**Six-axis collaborative arm with touch sensing, for machine builders**

**Who needs it and why**
- Machine builders want a small arm to load and check parts beside people.
- It needs a wrist camera, and a wrist that feels touch.
- 1,000 arms a year; a mid-priced product.

**Performance**
- Payload 4 kg at the tool face.
- Reach 900 mm, shoulder axis to tool axis, tool pointing down.
- Every axis 150°/s or faster.
- Travel each way: base and tool 240°, shoulder and wrist 160°, elbow 135°.
- Repeatability ±0.1 mm.
- Touch area on the last wrist joint at least 75 × 100 mm, in cells no larger than 15 mm.

**Size and surroundings**
- At most 26 kg; foot within a 190 mm circle.
- IP54, upright on a level machine table.
- No cable may cross a joint on the outside.

**People**
- Guided by hand at the camera, with pushes up to 100 N; buttons there.
- Status light seen from three sides.
- Two stop channels, each able to remove all torque alone.
- Without power the arm holds its load; from rest the tool sinks 50 mm at most.

**Must fit**
- Table: four M10 bolts on a 142 mm circle; two 6 mm pins 156 mm apart, midway between bolts.
- Tool: ISO 9409-1-50-4-M6.
- Tool signals: M8 sockets, eight and five pins, 24 V, 1.5 A.
- Control box within 2.5 m: 48 V at 12 A continuous with short peaks, 24 V, EtherCAT, and USB for the camera. Average draw about 220 W.

**Also supplied**
- A removable pointer for touching off positions.

## Design

**What the brief asks of the joints**

The shoulder sets the arm's size. With the arm level, the payload alone asks 4 × 9.81 × 0.9 = 35 N·m, before the arm's own weight. Repeatability of 0.1 mm at 900 mm is an angle of about 23 arcseconds. Travel of 135° to 240° each way with no outside cable calls for a hollow middle in every joint.

**Decisions**

1. **Link lengths.** The upper arm is 429 mm between axes and the forearm 411.5 mm. The tool axis stands another 106 mm out, which gives 946 mm. The forearm runs 129.7 mm beside the upper arm. Their largest radii, 58 and 44.5 mm, add up to less than that, so the two tubes pass each other when the elbow folds.

2. **Strain-wave gears.** A planetary gear with 3 arcminutes of play would let the tool move 0.8 mm at 900 mm. A strain-wave gear has almost no play and leaves room for a hollow shaft. The flexspline is held and the circular spline drives, so the ratio is 202 / 2 = 101.

3. **Two joint sizes.** Small joints throughout give 38 N·m, which the payload nearly uses up. Large joints throughout would add about 3 × 2.65 = 8 kg, by estimated joint masses, and break the 26 kg limit. J1 to J3 are therefore large (size 25 gear) and J4 to J6 small (size 17).

   | Axis | Weight torque | Motor, continuous | Gear, average / peak |
   |---|---|---|---|
   | J1 | none on a level table | 136 N·m | 140 / 204 N·m |
   | J2 | 116 N·m, estimated | 136 | 140 / 204 |
   | J3 | 51 N·m, estimated | 136 | 140 / 204 |
   | J4 | payload 4 × 9.81 × 0.155 = 6.1 N·m | 38 | 39 / 54 |
   | J5 | payload 4 × 9.81 × 0.113 = 4.4 N·m | 38 | 39 / 54 |
   | J6 | payload none, if centred | 38 | 39 / 54 |

   The motor figures are 1.8 and 0.5 N·m × 101 × 0.75 efficiency. The wrist's spare torque serves long tools and acceleration. Crossed-roller bearings, 110 and 80 mm outside, carry the tilting loads; their moment ratings are still to be confirmed.

4. **A brake that catches.** The shoulder needs 116 / 101 = 1.15 N·m at the motor shaft. A friction brake on the same 15 mm mean radius needs 1.15 / (2 × 0.4 × 0.015) = 96 N of spring, and its magnet must pull all of that off. Instead, a sprung 6 mm pin catches a toothed wheel, and a small solenoid holds the pin down against 1.4 N. The wheel has five teeth in the large joints, where three would let the tool sink 70 mm, and three in the small ones, whose faster motors leave the pin less time between teeth. The wheel slips between linings at 2 × 0.4 × 170 × 0.015 = 2.0 N·m, about the gear's peak, so a sudden catch doesn't break teeth.

5. **Cables up the middle.** Each joint has a cable tube with a 15 mm bore, which turns with the output and also carries the output encoder's ring. Slip rings would have to pass motor current, EtherCAT and USB, and limited travel doesn't need them. J6 is the worst: 270° over 102 mm is 2,650°/m. Loose, fine-stranded wires in braid should bear it; their life is to be tested.

6. **Cast links with radial screws.** A356 housings, tubes and elbow are gravity die cast on sand cores, which form the hollow tees and waists. Milling them from solid would waste most of the metal. An outer bolted flange would add about 14 mm to the diameter for M4 heads alone. Instead, a spigot enters a neck, a pin clocks it, and sixteen M4 or twelve M3 countersunk screws hold it. The countersinks lie 0.1 mm off the threads, so the heads draw the spigot onto its shoulder. At the forearm's waist (33 mm radius, 4 mm wall, section modulus 11,400 mm³), the elbow's 200 N·m peak gives 18 MPa, a tenth of the yield strength of A356 in temper T6, about 185 MPa, which the castings need. The pierced necks are weaker and still to be worked out.

7. **Sealing.** A rubber band with a lip closes each turning gap. Foam seals the lids, the camera housing's seam and the base cover, and O-rings close both faces of the gear.

8. **Touch skin.** A hundred separate pads would need over a hundred leads. Ten columns of insulated copper wire crossed by ten bands of steel thread need twenty. The wire's silicone is the dielectric, and a 0.6 mm cloth insulates the weave from the casting. Rows are 8.7 mm apart and columns at most 13.6 mm. The readout board sits on the same joint, so no skin lead crosses an axis outside. Water on the bare steel threads would join the rows, so a thin coat of soft, neutral-cure silicone covers the weave and its solder joints.

9. **Camera on metal.** The camera hangs from an aluminium bracket, pinned to the end module. The plastic shells are fixed to the bracket's rib and don't touch the camera, so a hand on them doesn't press on it directly. A 100 N push on the housing's lower outer edge acts about 90 mm from the root of the 20 × 7 mm shelf: 100 × 90 / 163 = 55 MPa, a fifth of 6061-T6's yield strength of 276 MPa.

10. **Stop.** One 24 V channel feeds gate drivers and brake coils. The other enables the signals to the bridge and brake. Losing either removes torque and releases the pins.

**How the pieces are made**

- Castings: dies, with sand cores for all but the base, then machined seats and paint. Cores need openings, which the necks, spigots and lid openings provide.
- Lids, silver bands, camera shells: moulded PC-ABS with draft and rounded inside corners.
- Output plates, bearing plates, cable tubes, tool flange: turned 6061. Motor shafts: turned 42CrMo4.
- Star wheels and friction discs: blanked and hardened steel.
- Gap bands and lid rims: pressed rubber.
- Base cover: laser-cut sheet.
- Board holder and pointer: printed nylon.
- Bought: motors, gears, bearings, encoder rings, solenoids, camera, sockets, buttons and gland.

**Assembly and service**

1. Build each joint on the bench: stator, shaft with its rear bearing, gear and output plate from the front; brake, encoders and boards from the rear.
2. Tighten the gland on the base cable, close the base and bolt it to the table.
3. Add J1, J2, upper arm, J3, elbow with forearm, J4, J5 and J6. Thread and tie each harness as its next piece comes on, drive the radial screws, then slide the band over them.
4. Fit the end module, plug in the tool board, then close flange and camera hood.
5. Close the lids, set the zeros, and fit skin, readout board and pointer. Solder the skin's leads, then brush on its coat.

For service on J1 to J5, a rubber rim lifts off to show three or four lid screws, and the boards lie directly below. On J6 the skin's board holder covers those screws and comes off first.

**Check against the brief**

- Payload 4 kg: motor and gear ratings cover the static load; J2 runs at 85% of its continuous torque, so heating is to be tested.
- Reach: met, 946 mm at most. With the arm level and the tool down, the camera housing would lie 19 mm below the table's face, so over the table the arm must slope up. At 900 mm it can do so by up to 19°.
- Speed: rated 180°/s for J1 to J3 and 225°/s for J4 to J6; to be tested under load.
- Travel: the joints allow it, with 270° for base and tool, 180° for shoulder and wrist, and 155° for the elbow. Past about 100° from upright the elbow meets the table, so the shoulder's full travel is usable only beyond a table's edge. Limits are in software only.
- Repeatability: to be tested.
- Mass: met, 22.75 kg. Foot: met, 168 mm.
- Touch area: met, about 83 × 109 mm at its narrowest, clear of the hot-melt that covers the steel threads' ends. Cell size: met, 8.7 × 13.6 mm at most.
- IP54: missed at J6, where the readout board and its plugs lie open outside the lid. They need a gasketed cover, which the model doesn't have. Its height over the plugs, a tight way out for the skin's twenty leads, and its room beside the forearm when the wrist folds have to be worked out. The weave's coat and the rest are to be tested.
- Outside cables: met; none crosses a joint.
- Hand push: the bracket holds, at 55 of 276 MPa; the plastic shells are to be tested.
- Buttons: met, three on the camera housing and one on the module. Light: met on three sides; the camera housing hides the fourth.
- Stop: two channels are laid out; the performance level is not yet worked out.
- Holding without power: met by calculation; J2, the worst, needs 1.15 N·m of its brake's 2.0.
- Sinking: not yet shown; 45 mm by calculation with friction at 0.4, but about 51 mm at 0.35. With each joint at its longest arm, a fifth of a motor turn in J2 and J3 and a third in J4 and J5 add up to 12.4 + 7.1 + 3.2 + 2.3 = 25 mm. J2's caught wheel then slips 1.15 / (2.0 − 1.15) = 1.35 times its 12.4 mm, which is 17 mm, and the other three slip 3 mm in all, without gear friction. At full speed the gap between two of the five teeth lasts 2.6 ms, in which the spring lifts pin and plunger by about 0.8 mm; that this catches the wheel must still be shown. Pin delay and slip are to be tested. The delay and the linings' lowest friction must also go into the sum, and if it then passes 50 mm, J2 needs a stronger spring on its linings, and its gear must be shown to bear the higher slip torque.
- Table and tool faces: met; table bolts on 142 mm, pins 156 mm apart, tool screws M6 on 50 mm. Socket current: to be tested warm.
- Control box: a 3 m cable reaches it, but the camera's USB line is then about 3 + 2.3 = 5.3 m long, over USB 2.0's 5 m. The base cable must be shortened or a repeater fitted. Average draw: to be tested.
- Pointer: supplied. Cost: not costed; dies, moulds and bought parts have to be priced for 1,000 arms a year.

**Open weak spots**

- J2 and J3 lifting together at 150°/s need about 580 W at the motors, above the supply's continuous 576 W. Motor and drive losses come on top. The buyer must say how long the control box's peaks may last; the controller must slow any longer lift.
- With J5 folded and the camera toward J4, the two collide. The controller must bar that zone, which costs some wrist poses. The camera housing also passes within 10 mm of J5's housing whenever the tool turns it that way, so during hand guiding the controller's safety-rated limits must keep it to 250 mm/s and to 140 N, the most for a trapped hand. The same force limit must hold when the arm runs beside people. That force and its pressure are to be measured, and the limits' performance level is not yet worked out; if either falls short, the housing must move further from J5.
- The camera housing reaches 51 mm past the tool face, which limits wide tools on that side.
- At J3's peak torque, friction alone doesn't hold the elbow's small neck. Whether the screws' cones and the 3 mm wall carry the rest, also in fatigue, has to be worked out; if not, the neck needs a thicker wall and larger screws.
- The skin crosses J6's lid seam, so it must be peeled back to open that joint.
- J1 or J6 must be homed again if forced over half a turn without power.

design.py (build123d, millimetres) builds the pieces and their assembly, and ends with product, the parts list, where each made piece names the folder of its shop programs. Its other words: bodies: what moves as one, the first standing still; joins: how the copies of a body hold; joints: a tree, each at 0 in the pose drawn; couples: gears, screws, belts and cables; followers: pushed along until they touch; springs: their two ends; order: each copy with the way it comes from, and how far; show: about six seconds of the product at work; stands: false if it is held, hung or bolted down; mounted: what a wall, door or bench holds; yearly: how many are made in a year; spec: the ratings, loads, sizes and flows of such a product; drives: what moves each axis; tools: tool points with their payload; harnesses: wires and cables with their ends, holds and runs, cut to length. Part 1 of 4:

FILE: design.py
"""Six-axis collaborative arm, 900 mm reach, 4 kg, with wrist camera and a woven tactile skin."""

import math
from collections import defaultdict
from dataclasses import dataclass
from functools import cache

from build123d import *


# ---------------------------------------------------------------- axes and pose
SHOULDER_HEIGHT, UPPER_ARM, FOREARM, ELBOW_STEP, TOOL_LENGTH = 145.2, 429, 411.5, 129.7, 113.2
BASE_TURN, SHOULDER_ANGLE, ELBOW_ANGLE, CAMERA_TURN = -59, 13, 111, 27
WRIST_ANGLE = 90 - SHOULDER_ANGLE - ELBOW_ANGLE
RATIO = 101  # flexspline held, circular spline driven; their 200 and 202 teeth are not drawn

FIT, GEAR_FIT, LEAD = 0.02, 0.015, 0.5  # play on the radius, and on the pilots that centre a gear: the middle of H7/h6; lead-in chamfer
NECK_FIT, SEAT_PRESS, STRETCH = 0.05, 0.008, 0.979  # play in a neck; interference of bearing, bush and dowel; a rubber ring's bore as a share of its seat
NECK_DRAW = 0.1  # a neck's countersinks lie so much nearer its root than the threads: the heads wedge the spigot onto its shoulder
PIN_BACK, PIN_SUNK, PIN_PLAY = 4, 1, 0.04  # the pin that clocks a spigot: from the neck's end, under its outside, and play in its slot
PITCH = {2: 0.4, 3: 0.5, 4: 0.7, 6: 1.0, 20: 1.5}
CLEARANCE = {2: 2.2, 3: 3.4, 4: 4.5, 6: 6.6, 10: 11}
SUNK_HEAD = {2: 3.8, 3: 5.6, 4: 7.5}  # DIN 965
FINE = 0.75  # pitch of the M10 panel threads


@dataclass(frozen=True)
class Size:
    """One size of joint. Z runs from the seam at the output toward the lid, X toward the branch."""

    name: str
    r: float  # outside radius at the seams
    belly: tuple  # widest radius, and its height
    lid_r: float
    axis_z: float  # height of the branch's axis
    branch: float  # from the joint's axis to the branch's seam
    rim: tuple  # height of the housing's rim: far side, middle, branch side
    lid_edge: tuple  # the same for the lid's lower edge
    ring: float  # width of the seam ring
    skirt: float  # where the housing begins
    neck_r: float  # the neck that holds the next piece under ring and band
    bore_r: float
    neck: float
    seat: float
    neck_screws: int
    neck_screw: float
    screw: int  # thread of the neck's and the gear's screws
    gear_r: float  # the gear and its bearing
    race_r: float
    spline_r: float
    cup_r: float
    gear_z: tuple  # circular spline's face, bearing's face, flexspline's flange, bearing plate, housing's shoulder
    gear_circle: float
    gear_screw: float
    output_circle: float
    output_screws: int
    output_screw: float
    seals: tuple  # bores of the O-rings at the output and at the bearing plate
    shaft_r: float
    shaft_ring: tuple  # thickness, width and groove depth of the snap ring that holds the wave generator: SW 30 or SW 25
    wave_stock: float  # of the wave spring behind the floating bearing
    rotor: tuple  # inside radius, outside radius, length
    stator: tuple  # outside radius, length
    lid_screws: tuple  # radius, count, first angle
    preload: tuple  # force and stock of the brake's wave spring
    board_r: float
    heat_block: tuple  # section of its bar

    @property
    def screw_z(self):
        return (self.ring + self.skirt) / 2

    @property
    def pin(self):
        """Diameter and length of the pin that clocks a spigot."""
        return self.screw, 2 * self.screw

    @property
    def slot_z(self):
        """The floor of that pin's slot."""
        return self.neck - PIN_BACK - self.pin[0] / 2 - 0.3

    @property
    def seal_stretch(self):
        """How much a gap band's radii grow as it goes onto its neck."""
        return round(SEAL_STRETCH * self.neck_r, 1)

    @property
    def band_bore(self):
        return round(STRETCH * self.neck_r, 1)

    @property
    def band_edge(self):
        return tuple(z + GASKET_FITTED for z in self.rim)

    @property
    def bearing_r(self):
        return self.shaft_r + BEARING_SECTION

    @property
    def room_r(self):
        return self.gear_r + 1

    @property
    def web(self):
        return self.gear_z[4] + 1 + self.stator[1]

    @property
    def deck(self):
        """The face that carries the brake's catch and the boards."""
        return self.web + WEB + POCKET

    @property
    def ledge(self):
        return self.deck + (LID_POST if self is LARGE else DRIVE_Z + BOARD + POSTS[2]) + WALL


LARGE = Size("Large", r=58, belly=(60.6, 66), lid_r=58.8, axis_z=79, branch=67, rim=(75, 114, 139.5), lid_edge=(97, 126, 143), ring=7.5, skirt=15.5,
             neck_r=55.5, bore_r=51.5, neck=17.5, seat=6, neck_screws=16, neck_screw=10, screw=4, gear_r=55, race_r=45.5, spline_r=42.5, cup_r=31.5,
             gear_z=(15, 22, 44, 47.5, 52), gear_circle=51, gear_screw=40, output_circle=38.5, output_screws=12, output_screw=25, seals=(67, 93),
             shaft_r=15, shaft_ring=(1.5, 2.3, 0.4), wave_stock=0.46, rotor=(17.5, 29.5, 21), stator=(47, 29),
             lid_screws=(52, 4, 45), preload=(170, 0.48), board_r=54, heat_block=(40, 20))
SMALL = Size("Small", r=42.5, belly=(45.2, 48), lid_r=43.2, axis_z=59, branch=47, rim=(55, 83, 104.5), lid_edge=(71, 92, 108.5), ring=4.5, skirt=11,
             neck_r=40.5, bore_r=37.5, neck=13, seat=3, neck_screws=12, neck_screw=8, screw=3, gear_r=40, race_r=32.4, spline_r=30, cup_r=22,
             gear_z=(9.5, 16.5, 33, 35.5, 38.5), gear_circle=37, gear_screw=30, output_circle=27, output_screws=8, output_screw=20, seals=(46, 66),
             shaft_r=12.5, shaft_ring=(1.2, 1.75, 0.3), wave_stock=0.4, rotor=(14, 19.3, 12), stator=(32.5, 19),
             lid_screws=(36.5, 3, 60), preload=(45, 0.3), board_r=40.4, heat_block=(25, 10))
GEAR_SCREWS = 12
BEARING_WIDTH, BEARING_SECTION, INNER_RING = 7, 6, 1.9  # 6805 and 6806
WAVE_FITTED, WAVES, WAVE_PRESS = 2, 4, 0.3  # the wave spring behind the floating bearing; how far wave springs are drawn into what they press
SNAP_RING, SNAP_WIDTH, SNAP_GROOVE, SNAP_LAND, CLIP_PLAY = 1.5, 2.3, 0.6, 1.6, 0.1  # SB 37 and SB 42, which hold the fixed bearing against its shoulder
KEY, KEY_LENGTH, KEY_SEAT, KEY_Z = 2, 8, 1.2, 6.5  # DIN 6885 A; its middle above the circular spline's face
CORD, GROOVE_WIDTH, GROOVE_DEPTH = 1, 1.5, 0.8
TUBE_R, TUBE_WALL, TUBE_SEAT, HUB, HUB_MOUTH = 9, 1.5, 11, 13, 1.8  # cable tube; its end and the hub's face below the circular spline; radius of the hub's mouth
TUBE_FLANGE_R, TUBE_FLANGE, TUBE_SCREWS = 15, 3, (12.2, 3, 0)
SHAFT_BORE, STAR_SEAT, STAR_FLATS = 10, 12, 22.6
CHANNEL = 32  # width of the cable way from the branch to the boards
WALL, BOARD = 2.2, 1.6  # mouldings, circuit boards
INSIDE_ROUND = 0.5  # radius of a moulding's inside corners, as a share of its wall
SEAL_LIP = (1.2, 0.5)  # the lip of a gap band: its fitted height, and how much more it has when free
SEAL_WALL, SEAL_LEAN, SEAL_STRETCH, LABYRINTH = 0.9, 0.7, 0.011, 0.4  # the lip's thickness and lean; the band's stretch; the gap between neck and skirt
RIM_WIDTH, RIM_HEIGHT, LID_CROWN, RING_BEVEL = 12, 6, 4.5, 0.7
GASKET_WIDTH, GASKET_FITTED, GASKET_FREE = 3, 2, 3  # the foam under a lid's silver band

# ---------------------------------------------------------------- brake and boards, heights from the deck
POST_CIRCLE, POSTS, LID_POST, POST_STUD = SMALL.lid_screws, (12, 8, 16), 50, 5
WEB, WEB_BORE, POCKET, DECK_RIM, POST_BOSS, CATCH_BOSS, CATCH_BOSS_RUN = 4.5, 18, 7, 4, 4.5, 8.5, 14
# The star wheel slips on the motor shaft between two linings, friction 0.4 at a radius of 15: at 2 N m in a large joint and 0.54 N m in a small one,
# which is the peak torque of either gear. The outstretched, loaded shoulder asks 1.2 N m. The spring loses a fortieth of its force for each 0.1 of wear.
DISC, DISC_R, LINING, LINING_BORE, SLIP_PLAY = 1, 17, 0.6, 13, 0.05
PRELOAD_FITTED, PRELOAD_FREE, PRELOAD_RADII, PRELOAD_TURNS = 4, 8, (12.4, 14.8), 3
STAR, STAR_Z, STAR_ROOT, STAR_TIP, STAR_TEETH = 2, 1, 17.5, 25.3, {LARGE: 5, SMALL: 3}  # the small motors turn faster, and leave the pin less time
DISC_Z = (STAR_Z - LINING - 2 * DISC - PRELOAD_FITTED, STAR_Z - LINING - DISC, STAR_Z + STAR + LINING)  # under the spring, and under and over the star wheel
CLIP, CLIP_GROOVE, CLIP_Z = 1.2, 11.45, DISC_Z[2] + DISC  # DIN 471, 24 x 1.2
CATCH_AT, CATCH_D, CATCH_BORE, CATCH_PLAY, CATCH_VENT = (25, 240), 6, 4, 0.04, 2
CATCH, CATCH_DRILLED, CATCH_LIFT = 9.7, 5.9, 2.5  # the pin clears the star wheel by 0.7, and enters it by 1.8
CATCH_SPARE = 0.6  # left under the pin when it is down, so that the solenoid's plunger always reaches its seat
CATCH_BUSH_D, CATCH_BUSH = 10, 10  # hardened drill bush, DIN 179
SPRING_WIRE, SPRING_D, SPRING_FREE, SPRING_COILS = 0.3, 3.6, 12, 9  # 0.8 N with the pin up, 1.4 N with it down
SPRING_FITTED = CATCH_SPARE + CATCH_DRILLED
SOLENOID_AT, SOLENOID_R, SOLENOID_HEIGHT, SOLENOID_NOSE = (27.5, CATCH_AT[1]), 6.5, 18, 4.6
ROD_CLIP_R, ROD_CLIP = 2.25, 0.5  # the clip on the plunger's rod, which meets the solenoid's nose when the pin is up
ENCODER_Z = POSTS[0]
DRIVE_Z = ENCODER_Z + BOARD + POSTS[1]
DRIVE_TOP = DRIVE_Z + BOARD
CODE_R, CODE, CODE_GAP, SENSOR_R = 17.25, 1.5, 1.3, 13.5  # code rings with poles 1.5 wide, whose field dies away within the board
GRUB, CODE_HUB, GRUB_TURN = (2, 3), 3.2, 165
OUTPUT_CODE_Z = ENCODER_Z + BOARD + CODE_GAP
CODE_SEAT_R, CODE_SEAT, CODE_RAMP, TUBE_FLAT, TUBE_FLAT_WIDTH = 9.7, 1, 2, 8.6, 3  # the cable tube's collar under the output's ring, and the flat for its set screw
SHAFT_END, TUBE_END = ENCODER_Z - CODE_GAP - CODE, DRIVE_TOP + 0.4
BUSH_R, BUSH, BUSH_FLANGE, BUSH_LIP = 10.5, 2.6, (11, 2.5), (7.2, 1)  # the tube bush: its depth, and radius and height of its flange and of the lip over the tube's end
TONGUE, TONGUE_X, TONGUE_Y, TONGUE_LENGTH = (2.5, 6.6), 6, 3, 8.5  # its tongues for the cable ties
TIE_Z, TIE_WAIST, TIE_NOTCH = 5.5, 4, 3  # a tie of 2.5 lies in two notches, between the tongue's shoulder and its head
BOARD_CHORD, CHORD_WIDTH = 26, 42
BLOCK_CORNER, GAP_PAD, BLOCK_FOOT = (12.5, 27.5), 2, 7  # the heat block under the bridge
SWITCH_HEIGHT, PAD_SQUEEZE = 1, 0.5  # the transistors hang under the board, and press a quarter of the way into the pad
BLOCK_HEIGHT = DRIVE_Z - SWITCH_HEIGHT - GAP_PAD + PAD_SQUEEZE
EARTH_AT, EARTH_BOSS, EARTH_LUG, EARTH_LENGTH = (44.5, -17), 5, 0.8, 8  # the screw in a large housing that takes the two ring lugs of the earth wires
EARTH_ENGAGED = EARTH_LENGTH - 2 * EARTH_LUG
MOTOR_LEADS, MOTOR_SLOT = (31, 155), (16, 8)  # radius and angle; the slot passes the motor's plug
POWER_PLUGS, DATA_PLUGS, FEED_PLUGS = {"tube": (2.5, -26.3), "branch": (18, -14.5)}, {"tube": (-23, -6), "branch": (14, 17)}, {"tube": (-38, -15), "branch": (32, -28)}
MOTOR_PLUG, ENCODER_PLUG, BRAKE_PLUG, SERVICE_PLUG = (-7, 20.5), (22, 11.5), (-27, -17), (-17, 5)
MOUTH, PEG_BACK, PEG_D = 8.9, 4.58, 3  # Micro-Fit 3.0 right-angle socket: from its mouth to pin 1 and to its peg
MOTOR_NETS, POWER_NETS, BRAKE_NETS, SERVICE_NETS = ("U", "V", "W"), ("+48V", "+24V", "SAFE_A", "GND", "GND", "PE"), ("SAFE_FUSED", "BRAKE"), ("SKIN_3V3", "GND", "SKIN_RX", "SKIN_TX")
ENCODER_NETS = ("LOGIC", "GND", "SCK", "MISO", "MOSI", "CS_MOTOR", "CS_OUTPUT")
TOOL_NETS, DIGITAL_NETS, ANALOGUE_NETS = ("TOOL_24V", "GND"), ("DI0", "DI1", "DI2", "DO0", "DO1", "DO2"), ("TOOL_24V", "DI3", "DO3", "AI", "GND")
POD_NETS = {"lamp": ("LOGIC", "LAMP"), **{f"key{k}": (f"KEY{k}", "GND") for k in (1, 2, 3)}}


def port_nets(port):
    """Pins 1 to 5 of an EtherCAT socket. The stop's second channel goes with them, in a plug that has no supply."""
    return [*[f"{port}_{line}" for line in ("TXP", "TXN", "RXP", "RXN")], "SAFE_B"]


# ---------------------------------------------------------------- base, tubes and elbow
BASE_HEIGHT = SHOULDER_HEIGHT - LARGE.axis_z
FOOT_R, FOOT, BOLT_CIRCLE, BASE_DOWELS = 84, 12, (71, 4, 45), ((-78, 0), (78, 0))
DOWEL_VENT, BASE_BLEND = 3, 1.5
BASE_BOLT, BASE_WASHER = 25, 2
TABLE = BASE_BOLT - BASE_WASHER - FOOT  # height of the table's face: the bolts go so far into it
PORT_X, PORT_Z, PORT_D, CABLE_D, EARTH_SCREW = 70, 24, 20, 11, (-15, 21)
GLAND_X, GLAND_THREAD, GLAND, GLAND_SEAT = 62, 12, 24, (46, 20, 40)  # M20 x 1.5, EN 62444, screwed in from inside; the cut for its seat
COVER, COVER_R, COVER_LAP, COVER_PLAY, COVER_RECESS, COVER_SCREWS, COVER_SCREW = 1.5, 62, 3, 0.5, 4.4, (58, 4, 45), 8
COVER_GASKET, COVER_GASKET_FITTED = 1.5, 1
COVER_ENGAGED = COVER_SCREW - COVER - COVER_GASKET_FITTED
CAST_WALL, BASE_WALL, PORT_WALL, BASE_BACK = 4, 6, 9, -69
CAMERA_D, WALL_CLIP, WALL_CLIP_Z, BACK_DRAFT = 2.5, (12, 12, 1), 3, 2  # the camera's cable, and its clip on the back wall
ELBOW_R, ELBOW_REACH, ELBOW_RISE = 44.5, 65, ELBOW_STEP - LARGE.axis_z
UPPER_TUBE = UPPER_ARM - 2 * (LARGE.branch + LARGE.neck)
FORE_TUBE = FOREARM - ELBOW_REACH - SMALL.branch - 2 * SMALL.neck
UPPER_ROWS = ((0, LARGE.r), (0.17, 51.5), (0.33, 46), (0.5, 44), (0.67, 46), (0.83, 51.5), (1, LARGE.r))  # share of the length, radius
FORE_ROWS = ((0, ELBOW_R), (0.17, 39.5), (0.36, 35), (0.55, 33), (0.72, 34.7), (0.87, 38.5), (1, SMALL.r))
BRIDGE = (8, 22)  # height and length of the bridges cast in the tubes, to tie the harness to
TAPE, TAPE_LAPS = 0.3, 18

# ---------------------------------------------------------------- end module, heights from its seam, X toward the camera
MODULE_END, MODULE_BORE, MODULE_STEP, MODULE_MOUTH = -39.5, 35, -31, 30
MODULE_EDGE = 0.3  # the chamfer on the body's two rims, which the guiding hand meets
LIGHT_END, LIGHT_BORE, WINDOWS, WINDOW_WIDTH = -44, 39, 8, 12
GATE_FLAT = 0.8  # the light ring's gate is sunk on a flat behind the pod's saddle, clear of the seal
LIGHT_SEAL = 80  # bore of the O-ring over the light ring
FLANGE_FACE, FLANGE_STEP = SMALL.axis_z - TOOL_LENGTH, -50
FLANGE_PILOT, FLANGE_RECESS, FLANGE_CIRCLE, FLANGE_DOWEL = 63, 31.5, (25, 4, 45), 6  # ISO 9409-1-50-4-M6
FLANGE_THREAD, FLANGE_DRILLED = 7.5, 9.1  # blind, to keep dust and water out
FLANGE_SCREWS, FLANGE_SCREW_Z = (35, 8, 22.5), -46.5
SPIGOT_R, SPIGOT, FLANGE_PIN, FLANGE_PIN_AT = 32, 2, (3, 8), (35, 30.5)  # they centre and clock the flange on the body
TOOL_POSTS, TOOL_POST, TOOL_BOARD_R = (20.5, 2, 90), 5, 29
LOOM_R, LOOM_CLIP, LOOM_AT = 1.75, (0.8, 6.5), 6.5  # the P-clip on the tool board: its bore, its strip, and how far it reaches from its screw
LOOM_Z = LIGHT_END + TOOL_POST + BOARD + POSTS[2]
TOOL_PLUGS = {"power": (-7, 0), "data": (-17, 14), "digital": (7, 4.5), "tool supply": (5.5, -7.5), "analogue": (-20.5, -4), "free": (11, 20),
              "lamp": (17, -11.5), "key1": (19, -4), "key2": (19, 4), "key3": (17, 11.5)}
SOCKET_Z, SOCKET_SEAT, SOCKET_TURNS, BUTTON_TURN = -10, SMALL.r, (-138, -92), 60
POD_X, POD_SEAM, POD_HALF, POD_CORNER = 77, -42, (30, 32.5), 24
POD_PROFILE = ((33, POD_SEAM), (31.5, -17), (23.5, 0.5), (14, 6.5))  # half width and height of the strap over the pod
STRAP_WIDTHS, RIB_WIDTHS, STRAP, STRAP_END, STRAP_END_R = (19.6, 18.4), (14.4, 15.6), 3.6, POD_SEAM + 2, 10
SADDLE_WIDTH, SADDLE_TOP, SADDLE_END, POD_WAY_Z, POD_WAY = 38, -2, 58.5, -18.5, 10
SADDLE_BLEND, HOOD_STEP = (1.6, 46), (0.3, 4.5)  # the saddle's sides flare so far toward the module, from this X; depth and height of the step round the hood's end
SADDLE_LAND = 38.7  # the flare stops at this X, and meets the module with a blunt land that the melt can fill
POD_POSTS, POD_BOSS_Z, POD_POST = ((POD_X + 14, -14), (POD_X - 14, 14)), -13.6, 40  # they hang lamp board and hood from the head
BRACKET_X, BRACKET_FOOT, BRACKET_INSET, BRACKET_PLAY = 40.5, 6, 2.4, 0.2  # the camera bracket: the flat that it stands on, and its foot inside the saddle's outline
BRACKET_CORNER = 0.8  # the foot's lower corners clear the round ones of the saddle's socket
BRACKET_SCREWS, BRACKET_SCREW, BRACKET_PIN, BRACKET_PIN_Z = (16, 15), 12, (3, 8), (-8.5, -33)
SHELF_Z, SHELF, SHELF_WIDTH, SHELF_END, SHELF_ROOT = POD_SEAM + 2 * BRACKET_INSET, 7, 20, POD_X + 19, 5.5
HEAD_SCREWS, BRACKET_RIB = ((POD_X - 12, 0), (POD_X + 12, 0)), 8  # they hold the head down on the bracket's rib
CAMERA_BOARD, CAMERA_POSTS = (38, 20), ((POD_X + 15, -6.5), (POD_X - 15, 6.5))
HOOD_WALL, LIP, LIP_HEIGHT, LIP_PLAY = 2.8, 1.4, 2, 0.15  # the hood's half lap in the head
POD_GASKET, POD_GASKET_FITTED, HOOD_WASHER = 1.5, 1, 0.5
CAMERA_Z = SHELF_Z - POSTS[2] - BOARD
LAMP_Z = POD_BOSS_Z - 2 * POD_POST - BOARD
LAMP_BOARD, LAMP_PLUG = (36, 36), (-12.5, -12.5)
HOOD_END, HOOD_TAPER, HOOD_CHAMFER, WINDOW_R = LAMP_Z - POSTS[1] - WALL, 2.5, 14, 13

# ---------------------------------------------------------------- skin, holder and pointer
SKIN_Z, SKIN_ARC, SELVEDGE = (13, 103), 176, 4
BACKING = 0.6  # it insulates the weave from the housing
WEFT_D, WARP_D, WEFTS, WARPS = 1, 0.5, 8, 4  # insulated copper wires and steel threads, and how many of each cross in a cell
SKIN, SKIN_SIDE = BACKING + WEFT_D + WARP_D, 180 - SKIN_ARC / 2
EDGE_ARC, EDGE, BEAD, BEAD_ARC, TAIL_D = 26, 1.2, 1.2, 10, 1.2
TAIL = SKIN + EDGE + BEAD + 0.5  # a warp band's tail stands out of its bead
LINK_AT, LINK_HOLE, LINK_BORE = (-8, 16), 7, 2.2  # the readout board's lead goes in through the lid
HOLDER_R, HOLDER, HOLDER_WALL, HOLDER_SCREWS = 44, 9, (25, 9), (POST_CIRCLE[0], 3, 0)
HOLDER_BOSS, HOLDER_PILOT = 6.5, (1.15, 7.6)  # in the small lid
READOUT, READOUT_X, READOUT_HOLES, READOUT_LIFT = (54, 60), -3, (48, 54), 3
BOARD_PAD = (10, 44, READOUT_LIFT)  # it backs the readout board under its front sockets
CELLS, READOUT_PITCH = 10, 14  # skin cells each way; from socket to socket
POINTER_R, POINTER_DISC, STEM_R, STEM, TIP_R = 35.5, 6.4, 4.7, 54, 7.7
POINTER_SCREW, POINTER_WASHER = 14, 1.6


# ================================================================ sketches and features
UP = (Align.CENTER, Align.CENTER, Align.MIN)
DOWN = (Align.CENTER, Align.CENTER, Align.MAX)


def polar(r, angle):
    return r * math.cos(math.radians(angle)), r * math.sin(math.radians(angle))


def bolt_circle(r, count, first=0):
    return [polar(r, first + 360 * k / count) for k in range(count)]


def facing(z, points, up=True):
    """Places on a level face, with Z out of the work."""
    return [Pos(x, y, z) * Rot(0 if up else 180, 0, 0) for x, y in points]


def radial(r, z, angles):
    """Places on a round face, with Z out of the work."""
    return [Rot(0, 0, a) * Pos(r, 0, z) * Rot(0, 90, 0) for a in angles]


def neck_places(s, r, draw=0):
    return radial(r, s.screw_z - draw, [360 * (k + 0.5) / s.neck_screws for k in range(s.neck_screws)])


def pin_place(s, r):
    return sideways(r, s.neck - PIN_BACK)


def pin_depth(s):
    """How deep the clocking pin is pressed into a spigot."""
    return s.pin[1] + PIN_SUNK - (s.neck_r - s.bore_r)


def gear_holes(s):
    return bolt_circle(s.gear_circle, GEAR_SCREWS, 180 / GEAR_SCREWS)


def output_holes(s):
    return bolt_circle(s.output_circle, s.output_screws)


def half_section(points):
    """A closed outline of (radius, height), to revolve about Z."""
    with BuildSketch(Plane.XZ) as sketch:
        with BuildLine():
            Polyline(*points, close=True)
        make_face()
    return sketch.sketch


def ring_section(r0, r1, z0, z1):
    return half_section([(r0, z0), (r1, z0), (r1, z1), (r0, z1)])


def loop(points):
    """A smooth closed curve."""
    return Wire([Edge.make_spline(points, periodic=True, parameters=list(range(len(points) + 1)))])


def tap_depths(d, engaged):
    """Depths of thread and of drilled hole for a screw that goes in so far."""
    return engaged + 2 * PITCH[d], engaged + 4 * PITCH[d]


@cache
def tapped(d, engaged):
    """A blind tapped hole, from Z = 0 down."""
    thread, drilled = tap_depths(d, engaged)
    core = (d - PITCH[d]) / 2
    with BuildPart() as hole:
        revolve(half_section([(0, 0.2), (d / 2, 0.2), (d / 2, -thread), (core, -thread), (core, -drilled), (0, -drilled - 0.6 * core)]), Axis.Z)
    return hole.part


@cache
def countersunk(d, depth, deeper=0):
    """A countersunk clearance hole, from Z = 0 down."""
    head, r = SUNK_HEAD[d] / 2 + deeper, CLEARANCE[d] / 2
    with BuildPart() as hole:
        revolve(half_section([(0, 0.1), (head + 0.1, 0.1), (r, r - head), (r, -depth), (0, -depth)]), Axis.Z)
    return hole.part


@cache
def reamed(d, depth):
    """A blind reamed hole, from Z = 0 down."""
    with BuildPart() as hole:
        Cylinder(d / 2, depth, align=DOWN)
        Cylinder(round(d - 0.2, 1) / 2, depth + 0.5, align=DOWN)
    return hole.part


@cache
def pointed(d, depth):
    """A blind hole that ends in the drill's point, from Z = 0 down."""
    with BuildPart() as hole:
        revolve(half_section([(0, 0), (d / 2, 0), (d / 2, -depth), (0, -depth - 0.3 * d)]), Axis.Z)
    return hole.part


def neck_outline(s):
    """From the foot of a neck's outside, over its end, to the seat in its bore."""
    return [(s.neck_r, 0), (s.neck_r, s.neck - LEAD), (s.neck_r - LEAD, s.neck), (s.bore_r + LEAD, s.neck), (s.bore_r, s.neck - LEAD), (s.bore_r, s.seat)]


def throat(s):
    """Radius of the cast opening behind a neck."""
    return s.bore_r - 2.5


@cache
def neck_cuts(s):
    """The countersunk holes of a neck, and the slot for the clocking pin."""
    wall = s.neck_r - s.bore_r
    with BuildPart() as part:
        with Locations(neck_places(s, s.neck_r, NECK_DRAW)):
            add(countersunk(s.screw, wall + 1, NECK_DRAW))
        with Locations((s.neck_r - wall / 2, 0, s.slot_z)):
            Box(wall + 1, s.pin[0] + PIN_PLAY, s.neck, align=UP)
    return part.part


@cache
def neck(s):
    with BuildPart() as part:
        revolve(half_section([*neck_outline(s), (0, s.seat), (0, 0)]), Axis.Z)
        add(neck_cuts(s), mode=Mode.SUBTRACT)
    return part.part


def sideways(x, z):
    """The frame of a neck that points along X."""
    return Location(Plane(origin=(x, 0, z), x_dir=(0, 0, 1), z_dir=(1, 0, 0)))


# ================================================================ joint housings and their covers
def barrel_r(s, z):
    (r0, z0), (r1, z1) = ((s.r, s.skirt), s.belly) if z < s.belly[1] else (s.belly, (s.lid_r, s.ledge))
    return r0 + (r1 - r0) * (z - z0) / (z1 - z0)


@cache
def below(s, heights, reach=150):
    """All that lies under one of the sloping seams of a joint."""
    far, middle, near = heights
    r = s.belly[0]
    edge = r + 5
    at = lambda x: (x, middle + (near - far) / 2 * x / r + ((near + far) / 2 - middle) * (x / r) ** 2)
    with BuildPart() as part:
        with BuildSketch(Plane.XZ):
            with BuildLine():
                ThreePointArc(at(-edge), at(0), at(edge))
                Polyline(at(edge), (reach, at(edge)[1]), (reach, -reach), (-reach, -reach), (-reach, at(-edge)[1]), at(-edge))
            make_face()
        extrude(amount=reach, both=True)
    return part.part


def blend_point(s, angle, t):
    """On the blend that leaves the branch's seam (t = 0) and sinks into the barrel (t = 1)."""
    cos, sin = polar(1, angle)
    depth = lambda rho: math.sqrt((barrel_r(s, s.axis_z + rho * sin) - 0.25) ** 2 - (rho * cos) ** 2)
    foot = s.r + 1.7 + 0.36 * s.r * (sin * cos) ** 2
    slope = (depth(foot - 0.1) - depth(foot)) / 0.1
    knee = min(depth(foot) + slope * (foot - s.r), s.branch - 1.5)
    x = (1 - t) ** 2 * s.branch + 2 * t * (1 - t) * knee + t * t * depth(foot)
    rho = s.r + t * t * (foot - s.r)
    return Vector(x, rho * cos, s.axis_z + rho * sin)


@cache
def branch_blend(s):
    angles = [270 + 7.5 * k for k in range(48)]
    rows = [loop([blend_point(s, a, k / 5) for a in angles]) for k in range(6)]
    root = loop([Vector(0, *polar(s.r / 2, a)) + Vector(0, 0, s.axis_z) for a in angles])
    return Solid(Shell([Face(rows[0]), *Shell.make_loft(rows).faces(), *Shell.make_loft([rows[-1], root], ruled=True).faces(), Face(root)])).fix()


@cache
def housing_skin(s):
    """Barrel and branch as one solid, up to the sloping rim."""
    with BuildPart() as part:
        with BuildSketch(Plane.XZ.rotated((0, 0, 180))):
            with BuildLine():
                side = FilletPolyline((s.r, s.skirt), s.belly, (s.lid_r, s.ledge), radius=100)
                Polyline(side @ 1, (0, s.ledge), (0, s.skirt), side @ 0)
            make_face()
        revolve(axis=Axis.Z)
        add(branch_blend(s))
        add(below(s, s.rim), mode=Mode.INTERSECT)
    return part.part


@cache
def branch_room(s):
    """The cored hollow behind the branch, and the cable way from it past the stator."""
    with BuildPart() as part:
        with Locations(sideways(0, s.axis_z)):
            Cylinder(throat(s), s.branch + s.neck + 30, align=UP)
        Cylinder(s.room_r - 4, s.ledge, align=UP, mode=Mode.SUBTRACT)
        Cylinder(s.gear_r + 2.7, s.deck + 2, align=UP, mode=Mode.SUBTRACT)
        with BuildSketch(Plane.XY.offset(s.axis_z - TUBE_R + 1)):
            with Locations((s.stator[0] + 3, 0)):
                RectangleRounded(s.branch - s.stator[0], CHANNEL, 3, align=(Align.MIN, Align.CENTER))
        extrude(amount=s.deck - s.axis_z + 20)
    return part.part


def post_holes(s):
    return bolt_circle(*POST_CIRCLE) + (bolt_circle(*s.lid_screws) if s is LARGE else [])


def earth_holes(s):
    return facing(s.deck, [EARTH_AT] if s is LARGE else [])


def block_centre(s):
    return BLOCK_CORNER[0] - s.heat_block[0] / 2, BLOCK_CORNER[1] + s.heat_block[1] / 2


def block_holes(s):
    x, y = block_centre(s)
    return [(x + side * (s.heat_block[0] / 2 - 4.5), y) for side in (-1, 1)]


@cache
def deck_room(s):
    """Cored between the bosses for posts, catch, heat block and earth screw, with a ramp from the cable way and a slot for the motor's leads."""
    floor, way = s.deck - POCKET, s.stator[0] + 3
    with BuildPart() as part:
        with BuildSketch(Plane.XY.offset(floor)) as pocket:
            Circle(s.room_r - DECK_RIM)
            Rectangle(way + 5, CHANNEL, align=(Align.MIN, Align.CENTER))
            with Locations(post_holes(s)):
                Circle(POST_BOSS, mode=Mode.SUBTRACT)
            with PolarLocations(CATCH_AT[0] + CATCH_BOSS_RUN / 2, 1, CATCH_AT[1]):
                SlotCenterToCenter(CATCH_BOSS_RUN, 2 * CATCH_BOSS, mode=Mode.SUBTRACT)
            with Locations((BLOCK_CORNER[0] + POST_BOSS, BLOCK_CORNER[1])):
                Rectangle(s.heat_block[0] + POST_BOSS, s.r, align=(Align.MAX, Align.MIN), mode=Mode.SUBTRACT)
            if s is LARGE:
                with Locations((EARTH_AT[0] + 7, EARTH_AT[1])):
                    SlotCenterToCenter(14, 2 * EARTH_BOSS, mode=Mode.SUBTRACT)
            fillet([v for v in pocket.vertices() if abs(v.Y) > 1 and math.hypot(v.X, v.Y) > s.room_r - DECK_RIM - 0.01], 1.5)
        extrude(amount=2 * POCKET)
        extrude(half_section([(way + 1, s.web), (way + 1, floor + 1), (way - WEB, floor + 1)]), CHANNEL / 2 - 4, both=True)
        with BuildSketch(Plane.XY.offset(s.web - 2)):
            with PolarLocations(MOTOR_LEADS[0], 1, MOTOR_LEADS[1]):
                SlotOverall(*MOTOR_SLOT, rotation=90)
        extrude(amount=WEB + 3)
    return part.part


def housing_bore(s):
    """The bores for gear and stator, from the skirt inward."""
    shoulder, slot = s.gear_z[4], s.neck + 0.5
    return [(s.neck_r + LABYRINTH, s.skirt), (s.neck_r + LABYRINTH, slot), (s.gear_r + LEAD, slot), (s.gear_r, slot + LEAD), (s.gear_r, shoulder),
            (s.stator[0] + LEAD, shoulder), (s.stator[0], shoulder + LEAD), (s.stator[0], s.web), (WEB_BORE, s.web)]


def gear_engaged(s):
    return s.gear_z[1] + s.gear_screw - s.gear_z[4]


def make_housing(s):
    with BuildPart() as part:
        add(housing_skin(s))
        revolve(ring_section(0, s.room_r, s.gear_z[4], s.deck), Axis.Z)
        with Locations(sideways(s.branch, s.axis_z)):
            add(neck(s))
        add(branch_room(s), mode=Mode.SUBTRACT)
        add(deck_room(s), mode=Mode.SUBTRACT)
        revolve(half_section([(0, s.skirt), *housing_bore(s), (WEB_BORE, s.deck), (s.room_r, s.deck), (s.room_r, s.ledge), (0, s.ledge)]), Axis.Z, mode=Mode.SUBTRACT)
        with Locations(facing(s.gear_z[4], gear_holes(s), up=False)):
            add(tapped(s.screw, gear_engaged(s)), mode=Mode.SUBTRACT)
        with Locations(facing(s.deck, post_holes(s) + block_holes(s))):
            add(tapped(3, POST_STUD), mode=Mode.SUBTRACT)
        if s is LARGE:
            with Locations(earth_holes(s)):
                add(tapped(4, EARTH_ENGAGED), mode=Mode.SUBTRACT)
        with Locations((*polar(*CATCH_AT), s.deck)):
            Cylinder(CATCH_BUSH_D / 2 - SEAT_PRESS, CATCH_BUSH, align=DOWN, mode=Mode.SUBTRACT)
            Cylinder(CATCH_VENT / 2, WEB + POCKET, align=DOWN, mode=Mode.SUBTRACT)
    return part.part


def band_sections(s):
    """Outside and inside of the silver band, which stands a little proud."""
    low, high = s.rim[0] - 3, s.ledge
    return (half_section([(0, low), (barrel_r(s, low) + 0.2, low), (s.lid_r + 0.2, high), (0, high)]),
            half_section([(0, low), (s.room_r + 1.2, low), (s.room_r + 0.1, high), (0, high)]))


def make_silver_band(s):
    outside, inside = band_sections(s)
    with BuildPart() as part:
        revolve(outside, Axis.Z)
        revolve(inside, Axis.Z, mode=Mode.SUBTRACT)
        add(below(s, s.lid_edge), mode=Mode.INTERSECT)
        add(below(s, s.band_edge), mode=Mode.SUBTRACT)
    return part.part


def make_lid_gasket(s):
    """At its free height: the housing's rim squeezes it by a third."""
    outside = [(barrel_r(s, z), z) for z in (s.rim[0] - GASKET_FREE, s.ledge)]
    with BuildPart() as part:
        revolve(half_section([*outside, *[(r - GASKET_WIDTH, z) for r, z in reversed(outside)]]), Axis.Z)
        add(below(s, s.band_edge), mode=Mode.INTERSECT)
        add(below(s, tuple(z - GASKET_FREE for z in s.band_edge)), mode=Mode.SUBTRACT)
    return part.part


def lid_section(s, wall=0):
    low, crown = s.rim[0], s.lid_r - RIM_WIDTH - wall
    return half_section([(0, low), (barrel_r(s, low) - wall, low), (barrel_r(s, s.ledge - wall) - wall, s.ledge - wall), (crown, s.ledge - wall),
                         (crown - 0.1, s.ledge + LID_CROWN - wall), (0, s.ledge + LID_CROWN - wall)])


@cache
def lid_room(s):
    with BuildPart() as part:
        revolve(lid_section(s, WALL), Axis.Z)
        ledge = part.edges().filter_by(GeomType.CIRCLE).group_by(Axis.Z)[1]
        fillet(ledge.sort_by(SortBy.RADIUS)[-1], INSIDE_ROUND * WALL)
        fillet(part.edges().group_by(Axis.Z)[-1], INSIDE_ROUND * WALL / 2)  # less behind the crown, whose face shows and would sink
    return part.part


def make_lid(s):
    with BuildPart() as part:
        revolve(lid_section(s), Axis.Z)
        add(lid_room(s), mode=Mode.SUBTRACT)
        add(below(s, s.lid_edge), mode=Mode.SUBTRACT)
        with Locations(facing(s.ledge, bolt_circle(*s.lid_screws))):
            Cylinder(CLEARANCE[3] / 2, WALL, align=DOWN, mode=Mode.SUBTRACT)
        if s is SMALL:  # blind bosses for the screws of the board holder
            with Locations(facing(s.ledge - WALL, bolt_circle(*HOLDER_SCREWS))):
                Cone(2.8, 2.95, HOLDER_BOSS, align=DOWN)
            with Locations(facing(s.ledge, bolt_circle(*HOLDER_SCREWS))):
                Cylinder(*HOLDER_PILOT, align=DOWN, mode=Mode.SUBTRACT)
    return part.part


def make_skin_lid():
    """A small lid, drilled for the readout board's lead."""
    with BuildPart() as part:
        add(make_lid(SMALL))
        with Locations((*LINK_AT, SMALL.ledge + LID_CROWN)):
            Cylinder(LINK_HOLE / 2, WALL, align=DOWN, mode=Mode.SUBTRACT)
    return part.part


def make_lid_grommet():
    """Slit, and closed round the lead."""
    r, bore = LINK_HOLE / 2 + 0.1, LINK_BORE / 2
    with BuildPart() as part:
        revolve(half_section([(bore, 1), (r + 1.5, 1), (r + 1.5, 0), (r, 0), (r, -WALL - 0.5), (r - LEAD, -WALL - 1), (bore, -WALL - 1)]), Axis.Z)
    return part.part


def make_lid_rim(s):
    """The soft ring round a lid's crown, which covers the lid's screws."""
    r, bore, screws = s.lid_r, round(STRETCH * (s.lid_r - RIM_WIDTH), 1), s.lid_screws[0]
    with BuildPart() as part:
        with BuildSketch(Plane.XZ):
            with BuildLine():
                RadiusArc((r - 7, RIM_HEIGHT), (r, 0), 8)
                Polyline((r, 0), (screws + 3.3, 0), (screws + 2.8, 2.2), (screws - 2.8, 2.2), (screws - 3.3, 0), (bore, 0),
                         (bore, LID_CROWN), (bore + 1.5, RIM_HEIGHT), (r - 7, RIM_HEIGHT))
            make_face()
        revolve(axis=Axis.Z)
    return part.part


def collar_outline(s, r=None, bevel=0.3):
    r, bore, edge = r or s.r, s.neck_r + 0.05, 0.3
    return [(bore + edge, 0), (r - bevel, 0), (r, bevel), (r, s.ring - bevel), (r - bevel, s.ring), (bore, s.ring), (bore, edge)]


def make_seam_ring(s):
    with BuildPart() as part:
        revolve(half_section(collar_outline(s, bevel=RING_BEVEL)), Axis.Z)
    return part.part


def make_tube_collar(s, r=None):
    with BuildPart() as part:
        revolve(half_section(collar_outline(s, r)), Axis.Z)
    return part.part


def make_tube_band(s, r=None):
    """Stretched over the screws that hold a tube."""
    with BuildPart() as part:
        revolve(ring_section(s.band_bore, (r or s.r) - 0.1, 0, s.neck - s.ring), Axis.Z)
    return part.part


def gap_band_outline(s):
    """As it sits on its neck. The lip's edge meets the skirt's end face near its bore, and slides to the middle of the face as it is bent."""
    r, gap, edge = s.r - 0.1, s.skirt - s.ring, s.neck_r + SEAL_LEAN
    root, tip = gap - SEAL_LIP[0], gap + SEAL_LIP[1]
    return [(s.neck_r, 0), (r, 0), (r, root), (s.neck_r + SEAL_WALL, root), (edge + SEAL_WALL, tip), (edge, tip), (s.neck_r, root)]


def make_gap_band(s):
    """As moulded: its whole section lies further in by what it is stretched over the neck's screws. A lug in the neck's slot keeps it from turning with the housing."""
    low, high = s.slot_z + 0.2 - s.ring, s.skirt - s.ring - SEAL_LIP[0]
    with BuildPart() as part:
        revolve(half_section([(r - s.seal_stretch, z) for r, z in gap_band_outline(s)]), Axis.Z)
        with Locations((s.neck_r - s.seal_stretch, 0, low)):
            Box(2 * PIN_SUNK - 0.4, s.pin[0], high - low, align=UP)
    return part.part


# ================================================================ the drive of a joint
def output_plate_outline(s):
    face, r, rim = s.gear_z[0], s.bore_r - NECK_FIT, s.neck - 0.5
    seat, floor, hub = s.bearing_r + FIT / 2, face - BEARING_WIDTH - WAVE_FITTED, face - HUB
    pilot, tube, way = s.spline_r + GEAR_FIT, TUBE_FLANGE_R + FIT, TUBE_R - TUBE_WALL - 0.2
    return [(way, hub), (seat + 2, hub), (seat + 4, hub + 2), (seat + 4, s.seat), (r - LEAD, s.seat), (r, s.seat + LEAD), (r, rim - LEAD), (r - LEAD, rim),
            (pilot + LEAD, rim), (pilot, rim - LEAD), (pilot, face), (seat + LEAD, face), (seat, face - LEAD), (seat, floor), (seat - 2.8, floor),
            (seat - 2.8, floor - 0.5), (tube + 0.3, floor - 0.5), (tube, floor - 0.8), (tube, face - TUBE_SEAT), (way, face - TUBE_SEAT)]


def tube_screw_places(s):
    return facing(s.gear_z[0] - HUB, bolt_circle(*TUBE_SCREWS), up=False)


def groove_section(bore, z0, z1):
    r = (bore + CORD) / 2
    return ring_section(r - GROOVE_WIDTH / 2, r + GROOVE_WIDTH / 2, z0, z1)


def neck_engaged(s):
    return s.neck_screw - (s.neck_r - s.bore_r)


def make_output_plate(s):
    face = s.gear_z[0]
    with BuildPart() as part:
        revolve(half_section(output_plate_outline(s)), Axis.Z)
        fillet(part.edges().group_by(Axis.Z)[0].sort_by(SortBy.RADIUS)[0], HUB_MOUTH)
        with Locations(tube_screw_places(s)):
            add(countersunk(2, HUB - TUBE_SEAT), mode=Mode.SUBTRACT)
        revolve(groove_section(s.seals[0], face - GROOVE_DEPTH, face), Axis.Z, mode=Mode.SUBTRACT)
        with Locations(output_holes(s)):
            Hole(CLEARANCE[s.screw] / 2)
        with Locations(neck_places(s, s.bore_r)):
            add(tapped(s.screw, neck_engaged(s)), mode=Mode.SUBTRACT)
        with Locations(pin_place(s, s.bore_r)):
            add(pointed(s.pin[0] - 2 * SEAT_PRESS, pin_depth(s) + 0.5), mode=Mode.SUBTRACT)
    return part.part


def rear_bearing_z(s):
    return s.gear_z[4] - 2 - BEARING_WIDTH


def bearing_plate_outline(s):
    r, seat, shoulder, (face, top) = s.gear_r - GEAR_FIT, s.bearing_r - SEAT_PRESS, rear_bearing_z(s) + BEARING_WIDTH, s.gear_z[3:]
    low = snap_groove(s)[1] - SNAP_LAND
    return [(seat + LEAD, low), (seat + 2.2, low), (seat + 2.2, face), (r - LEAD, face), (r, face + LEAD), (r, top - LEAD), (r - LEAD, top),
            (seat - 2, top), (seat - 2, shoulder), (seat, shoulder), (seat, low + LEAD)]


def snap_groove(s):
    """Its radius and its two flanks."""
    return s.bearing_r + SNAP_GROOVE, rear_bearing_z(s) - SNAP_RING - CLIP_PLAY, rear_bearing_z(s)


def make_snap_ring(s):
    r = snap_groove(s)[0]
    with BuildPart() as part:
        revolve(ring_section(r - SNAP_WIDTH, r, 0, SNAP_RING), Axis.Z, 340)
    return part.part


def make_bearing_plate(s):
    with BuildPart() as part:
        revolve(half_section(bearing_plate_outline(s)), Axis.Z)
        revolve(ring_section(0, *snap_groove(s)), Axis.Z, mode=Mode.SUBTRACT)
        revolve(groove_section(s.seals[1], s.gear_z[3], s.gear_z[3] + GROOVE_DEPTH), Axis.Z, mode=Mode.SUBTRACT)
        with Locations(gear_holes(s)):
            Cylinder(CLEARANCE[s.screw] / 2, s.deck, align=UP, mode=Mode.SUBTRACT)
    return part.part


def rotor_z(s):
    return s.web - (s.stator[1] + s.rotor[2]) / 2


def motor_shaft_outline(s):
    start, collar, magnets, end = s.gear_z[0] - BEARING_WIDTH, rear_bearing_z(s) + BEARING_WIDTH, rotor_z(s), s.deck + SHAFT_END
    r, seat, star = s.shaft_r + 0.003, s.rotor[0] - FIT, s.deck + DISC_Z[0]  # bearing seats k5
    return [(SHAFT_BORE, start), (r - LEAD, start), (r, start + LEAD), (r, collar), (s.shaft_r + 1.8, collar), (s.shaft_r + 1.8, magnets - 3), (s.rotor[0] + 1.5, magnets - 3),
            (s.rotor[0] + 1.5, magnets), (seat, magnets), (seat, magnets + s.rotor[2]), (seat - LEAD, magnets + s.rotor[2] + LEAD), (STAR_SEAT + 1.2, magnets + s.rotor[2] + LEAD),
            (STAR_SEAT + 1.2, star), (STAR_SEAT, star), (STAR_SEAT, end - LEAD), (STAR_SEAT - LEAD, end), (SHAFT_BORE, end)]


def shaft_groove(s):
    """For the wave generator's snap ring: its radius and its two flanks."""
    thickness, _, depth = s.shaft_ring
    return s.shaft_r - depth, s.gear_z[0], s.gear_z[0] + thickness + CLIP_PLAY


def make_shaft_ring(s):
    """It takes the gear's thrust on the wave generator, and is the front bearing's shoulder."""
    (thickness, width, _), r = s.shaft_ring, shaft_groove(s)[0]
    with BuildPart() as part:
        revolve(ring_section(r, r + width, 0, thickness), Axis.Z, 340)
    return part.part


def key_seat(s):
    """The middle of the floor of the seat for the wave generator's key."""
    return sideways(s.shaft_r - KEY_SEAT, s.gear_z[0] + KEY_Z)


def make_key():
    with BuildPart() as part:
        with BuildSketch():
            SlotOverall(KEY_LENGTH, KEY)
        extrude(amount=KEY)
    return part.part

def make_motor_shaft(s):
    groove_r, *flanks = shaft_groove(s)
    with BuildPart() as part:
        revolve(half_section(motor_shaft_outline(s)), Axis.Z)
        revolve(ring_section(groove_r, s.bearing_r, *flanks), Axis.Z, mode=Mode.SUBTRACT)
        with BuildSketch(Plane(key_seat(s))):
            SlotOverall(KEY_LENGTH + 0.2, KEY)
        extrude(amount=KEY, mode=Mode.SUBTRACT)
        revolve(ring_section(CLIP_GROOVE, STAR_SEAT, s.deck + CLIP_Z - CLIP_PLAY, s.deck + CLIP_Z + CLIP), Axis.Z, mode=Mode.SUBTRACT)
        with Locations(facing(s.deck + DISC_Z[0], bolt_circle(STAR_FLATS / 2 + 2, 2))):
            Box(4, 2 * STAR_SEAT, SHAFT_END - DISC_Z[0], align=UP, mode=Mode.SUBTRACT)
    return part.part


def cable_tube_outline(s):
    start, end, bore, edge = s.gear_z[0] - TUBE_SEAT, s.deck + TUBE_END, TUBE_R - TUBE_WALL, 0.3
    seat = s.deck + OUTPUT_CODE_Z
    return [(bore, start), (TUBE_FLANGE_R, start), (TUBE_FLANGE_R, start + TUBE_FLANGE), (TUBE_R, start + TUBE_FLANGE), (TUBE_R, seat - CODE_SEAT - CODE_RAMP), (CODE_SEAT_R, seat - CODE_SEAT),
            (CODE_SEAT_R, seat), (TUBE_R, seat), (TUBE_R, end - LEAD), (TUBE_R - LEAD, end), (bore + edge, end), (bore, end - edge)]


def tube_taps(s):
    return facing(s.gear_z[0] - TUBE_SEAT, bolt_circle(*TUBE_SCREWS), up=False)


def tube_flat_z(s):
    return s.deck + OUTPUT_CODE_Z + CODE + CODE_HUB / 2


def make_cable_tube(s):
    """The output encoder's shaft: its flange is centred in the output plate and screwed to it. Its collar sets the code ring's air gap, and its flat the ring's zero."""
    with BuildPart() as part:
        revolve(half_section(cable_tube_outline(s)), Axis.Z)
        with Locations(tube_taps(s)):
            Cylinder(1, TUBE_FLANGE, align=DOWN, mode=Mode.SUBTRACT)
        with Locations((0, TUBE_FLAT + 1, tube_flat_z(s))):
            Box(2 * TUBE_R, 2, TUBE_FLAT_WIDTH, mode=Mode.SUBTRACT)
    return part.part


def make_circular_spline(s):
    face, top = s.gear_z[0], s.gear_z[1] - 0.5
    with BuildPart() as part:
        revolve(half_section([(s.cup_r + 0.1, face), (s.spline_r - LEAD, face), (s.spline_r, face + LEAD), (s.spline_r, top), (s.cup_r + 0.1, top)]), Axis.Z)
        with Locations(output_holes(s)):
            Hole(CLEARANCE[s.screw] / 2)
    return part.part


def make_flexspline(s):
    face, _, flange, back, _ = s.gear_z
    r = s.gear_r - GEAR_FIT
    with BuildPart() as part:
        revolve(half_section([(s.cup_r - 0.5, face + 0.5), (s.cup_r, face + 0.5), (s.cup_r, back - 2), (s.cup_r + 1, back - 1), (s.race_r, back - 1), (s.race_r, flange), (r, flange),
                              (r, back), (s.race_r, back), (s.race_r, back - 0.5), (s.cup_r + 0.8, back - 0.5), (s.cup_r - 0.5, back - 1.8)]), Axis.Z)
        with Locations(gear_holes(s)):
            Hole(CLEARANCE[s.screw] / 2)
    return part.part


def make_wave_generator(s):
    """Cam, thin ball bearing and the keyed hub, which lies between the shaft's snap ring and the rear bearing."""
    face, bore, hub, r = s.gear_z[0], s.shaft_r + FIT, s.shaft_r + 1.8, s.cup_r - 0.6
    low, high, seat, recess = face + 1, face + 7.5, face + s.shaft_ring[0], hub + 1
    with BuildPart() as part:
        revolve(half_section([(bore, seat), (recess, seat), (recess, low), (r - 4, low), (r - 4, low + 1), (r - 1, low + 1), (r - 1, low), (r, low), (r, high), (r - 1, high), (r - 1, high - 1),
                              (r - 4, high - 1), (r - 4, high), (hub, high), (hub, rear_bearing_z(s)), (bore, rear_bearing_z(s))]), Axis.Z)
        with Locations(key_seat(s)):
            Box(s.deck, KEY + FIT, KEY + 0.2, align=UP, mode=Mode.SUBTRACT)
    return part.part


def race_thread(s):
    """Where the output screws' threads begin and end in the inner race."""
    return s.gear_z[1] - 0.5, s.seat + s.output_screw + 2


def make_inner_race(s):
    """Its rim centres the circular spline."""
    low, high = race_thread(s)
    bore, pilot, r, rim, top = s.cup_r + 1, s.spline_r + GEAR_FIT, s.race_r - 0.1, low - 2, s.gear_z[2] - 0.5
    with BuildPart() as part:
        revolve(half_section([(bore, low), (pilot, low), (pilot, rim + LEAD), (pilot + LEAD, rim), (r, rim), (r, top), (bore, top)]), Axis.Z)
        with Locations(facing(low, output_holes(s))):
            Cylinder(s.screw / 2, high - low, align=UP, mode=Mode.SUBTRACT)
    return part.part


def make_outer_race(s):
    with BuildPart() as part:
        revolve(ring_section(s.race_r, s.gear_r - GEAR_FIT, *s.gear_z[1:3]), Axis.Z)
        with Locations(gear_holes(s)):
            Hole(CLEARANCE[s.screw] / 2)
    return part.part


def raceway(r):
    middle = BEARING_WIDTH / 2
    return [(r, 0), (r, middle - 1.5), (r - 0.6, middle - 1.2), (r - 0.6, middle + 1.2), (r, middle + 1.5), (r, BEARING_WIDTH)]


def make_bearing_inner(s):
    r, edge = s.shaft_r, 0.3
    with BuildPart() as part:
        revolve(half_section([(r + edge, 0), *raceway(r + INNER_RING), (r + edge, BEARING_WIDTH), (r, BEARING_WIDTH - edge), (r, edge)]), Axis.Z)
    return part.part


def make_bearing_outer(s):
    r, edge = s.bearing_r, 0.3
    with BuildPart() as part:
        revolve(half_section([(r - edge, 0), *raceway(s.shaft_r + INNER_RING + 0.1), (r - edge, BEARING_WIDTH), (r, BEARING_WIDTH - edge), (r, edge)]), Axis.Z)
    return part.part


def make_wave_spring(s):
    inner, outer, rise = s.bearing_r - 2.6, s.bearing_r - 0.4, (WAVE_FITTED + WAVE_PRESS - s.wave_stock) / 2
    corners = [(inner, 0), (outer, 0), (outer, s.wave_stock), (inner, s.wave_stock), (inner, 0)]
    rows = [loop([Vector(*polar(r, a), z + rise - polar(rise, WAVES * a)[0]) for a in range(0, 360, 15)]) for r, z in corners]
    with BuildPart() as part:
        add(Solid(Shell(Shell.make_loft(rows, ruled=True).faces())).fix())
    return part.part


def make_o_ring(bore):
    with BuildPart() as part:
        Torus((bore + CORD) / 2, CORD / 2)
    return part.part


def make_stator(s):
    """Eighteen slots in the stack, potted end windings."""
    r, length = s.stator
    bore, end = s.rotor[1] + 0.6, (length - s.rotor[2]) / 2
    with BuildPart() as part:
        revolve(half_section([(bore + 1.5, 0), (r - 1.5, 0), (r - 1.5, end), (r - FIT, end), (r - FIT, length - LEAD), (r - FIT - LEAD, length), (bore + 1.5, length),
                              (bore + 1.5, length - end), (bore, length - end), (bore, end), (bore + 1.5, end)]), Axis.Z)
        with PolarLocations(bore, 18):
            Box(2.4, 1.5, length, align=UP, mode=Mode.SUBTRACT)
    return part.part


def make_rotor(s):
    """Sixteen magnets on a steel ring."""
    bore, r, length = s.rotor
    with BuildPart() as part:
        revolve(half_section([(bore + LEAD, 0), (r, 0), (r, length), (bore, length), (bore, LEAD)]), Axis.Z)
        with PolarLocations(r, 16):
            Box(4, 1.2, length, align=UP, mode=Mode.SUBTRACT)
    return part.part


# ================================================================ brake, encoders and boards
def make_friction_disc():
    """It turns with the motor shaft, on its flats."""
    with BuildPart() as part:
        Cylinder(DISC_R, DISC, align=UP)
        with BuildSketch():
            Circle(STAR_SEAT + SLIP_PLAY)
            Rectangle(STAR_FLATS + 2 * SLIP_PLAY, 2 * DISC_R, mode=Mode.INTERSECT)
        extrude(amount=DISC, mode=Mode.SUBTRACT)
    return part.part


def make_preload_spring(s):
    """Flat wire, coiled crest to crest with three and a half waves a turn."""
    stock, quarters = s.preload[1], 14
    pitch = (PRELOAD_FITTED + WAVE_PRESS) / PRELOAD_TURNS
    rise = (pitch - stock) / 2 - 0.03
    heights = [pitch * (k // quarters + (k + 1) // quarters) / 2 + rise - polar(rise, 90 * k)[0] for k in range(quarters * PRELOAD_TURNS - 1)]
    with BuildPart() as part:
        for k, z in enumerate(heights):
            with BuildSketch(Plane.XZ.rotated((0, 0, 360 * k / quarters))), Locations((PRELOAD_RADII[0], z)):
                Rectangle(PRELOAD_RADII[1] - PRELOAD_RADII[0], stock, align=(Align.MIN, Align.MIN))
        loft()
    return part.part


def make_circlip():
    bore = CLIP_GROOVE
    with BuildPart() as part:
        with BuildSketch():
            with Locations((0, -0.7)):
                Circle(bore + 2.3)
            with Locations((0, bore + 2.2)):
                SlotOverall(10, 4.4)
                Rectangle(1.5, 8, mode=Mode.SUBTRACT)
                with GridLocations(5.4, 0, 2, 1):
                    Circle(1, mode=Mode.SUBTRACT)
            Circle(bore, mode=Mode.SUBTRACT)
        extrude(amount=CLIP)
    return part.part


def make_star_wheel(s):
    """It is all that the catch pin has to stop at once: 12 g with 0.17 J at 3000 rpm in a large joint, 10 g with 0.22 J at 3800 rpm in a small one."""
    teeth = STAR_TEETH[s]
    with BuildPart() as part:
        with BuildSketch() as star:
            Circle(STAR_ROOT)
            with PolarLocations(0, teeth, CATCH_AT[1] + 180 / teeth):
                Polygon((STAR_ROOT - 2, -4.5), (STAR_TIP, -2), (STAR_TIP, 2), (STAR_ROOT - 2, 4.5), align=None)
            fillet([v for v in star.vertices() if abs(v.Y) > 0.1], 0.6)  # all but the circle's own start
            Circle(STAR_SEAT + 2 * SLIP_PLAY, mode=Mode.SUBTRACT)
        extrude(amount=STAR)
    return part.part


def catch_pin_outline():
    r, bore, edge = (CATCH_D - CATCH_PLAY) / 2, CATCH_BORE / 2, 0.2
    return [(bore, 0), (r - edge, 0), (r, edge), (r, CATCH), (0, CATCH), (0, CATCH_DRILLED), (bore, CATCH_DRILLED)]


def make_catch_pin():
    """Hollow for its spring, and light, to rise fast. That it rises far enough between two of a large joint's five teeth at full speed must still be shown."""
    with BuildPart() as part:
        revolve(half_section(catch_pin_outline()), Axis.Z)
    return part.part


def make_brake_spring():
    with BuildPart() as part:
        revolve(ring_section(SPRING_D / 2 - SPRING_WIRE, SPRING_D / 2, 0, SPRING_FITTED), Axis.Z)
    return part.part


def make_solenoid():
    with BuildPart() as part:
        revolve(half_section([(1.3, -SOLENOID_NOSE), (3, -SOLENOID_NOSE), (3, 0), (SOLENOID_R, 0), (SOLENOID_R, SOLENOID_HEIGHT), (2.55, SOLENOID_HEIGHT), (2.55, 4), (1.3, 4)]), Axis.Z)
    return part.part


def make_plunger():
    """Its rod holds the catch pin down, just outside the star wheel's teeth. Its clip ends the pin's rise, and keeps the plunger in the coil."""
    tip = CATCH_SPARE + CATCH - CATCH_BUSH - ENCODER_Z - BOARD
    with BuildPart() as part:
        revolve(half_section([(0, tip), (1.1, tip), (1.25, tip + 0.15), (1.25, 4), (2.5, 4), (2.5, SOLENOID_HEIGHT + 2), (0, SOLENOID_HEIGHT + 2)]), Axis.Z)
        with Locations((0, 0, -SOLENOID_NOSE - CATCH_LIFT)):
            Cylinder(ROD_CLIP_R, ROD_CLIP, align=DOWN)
    return part.part


MOTOR_GRUB, OUTPUT_GRUB = radial(STAR_FLATS / 2 + GRUB[1], -CODE_HUB / 2, [180]) + radial(TUBE_FLAT + GRUB[1], CODE + CODE_HUB / 2, [90])
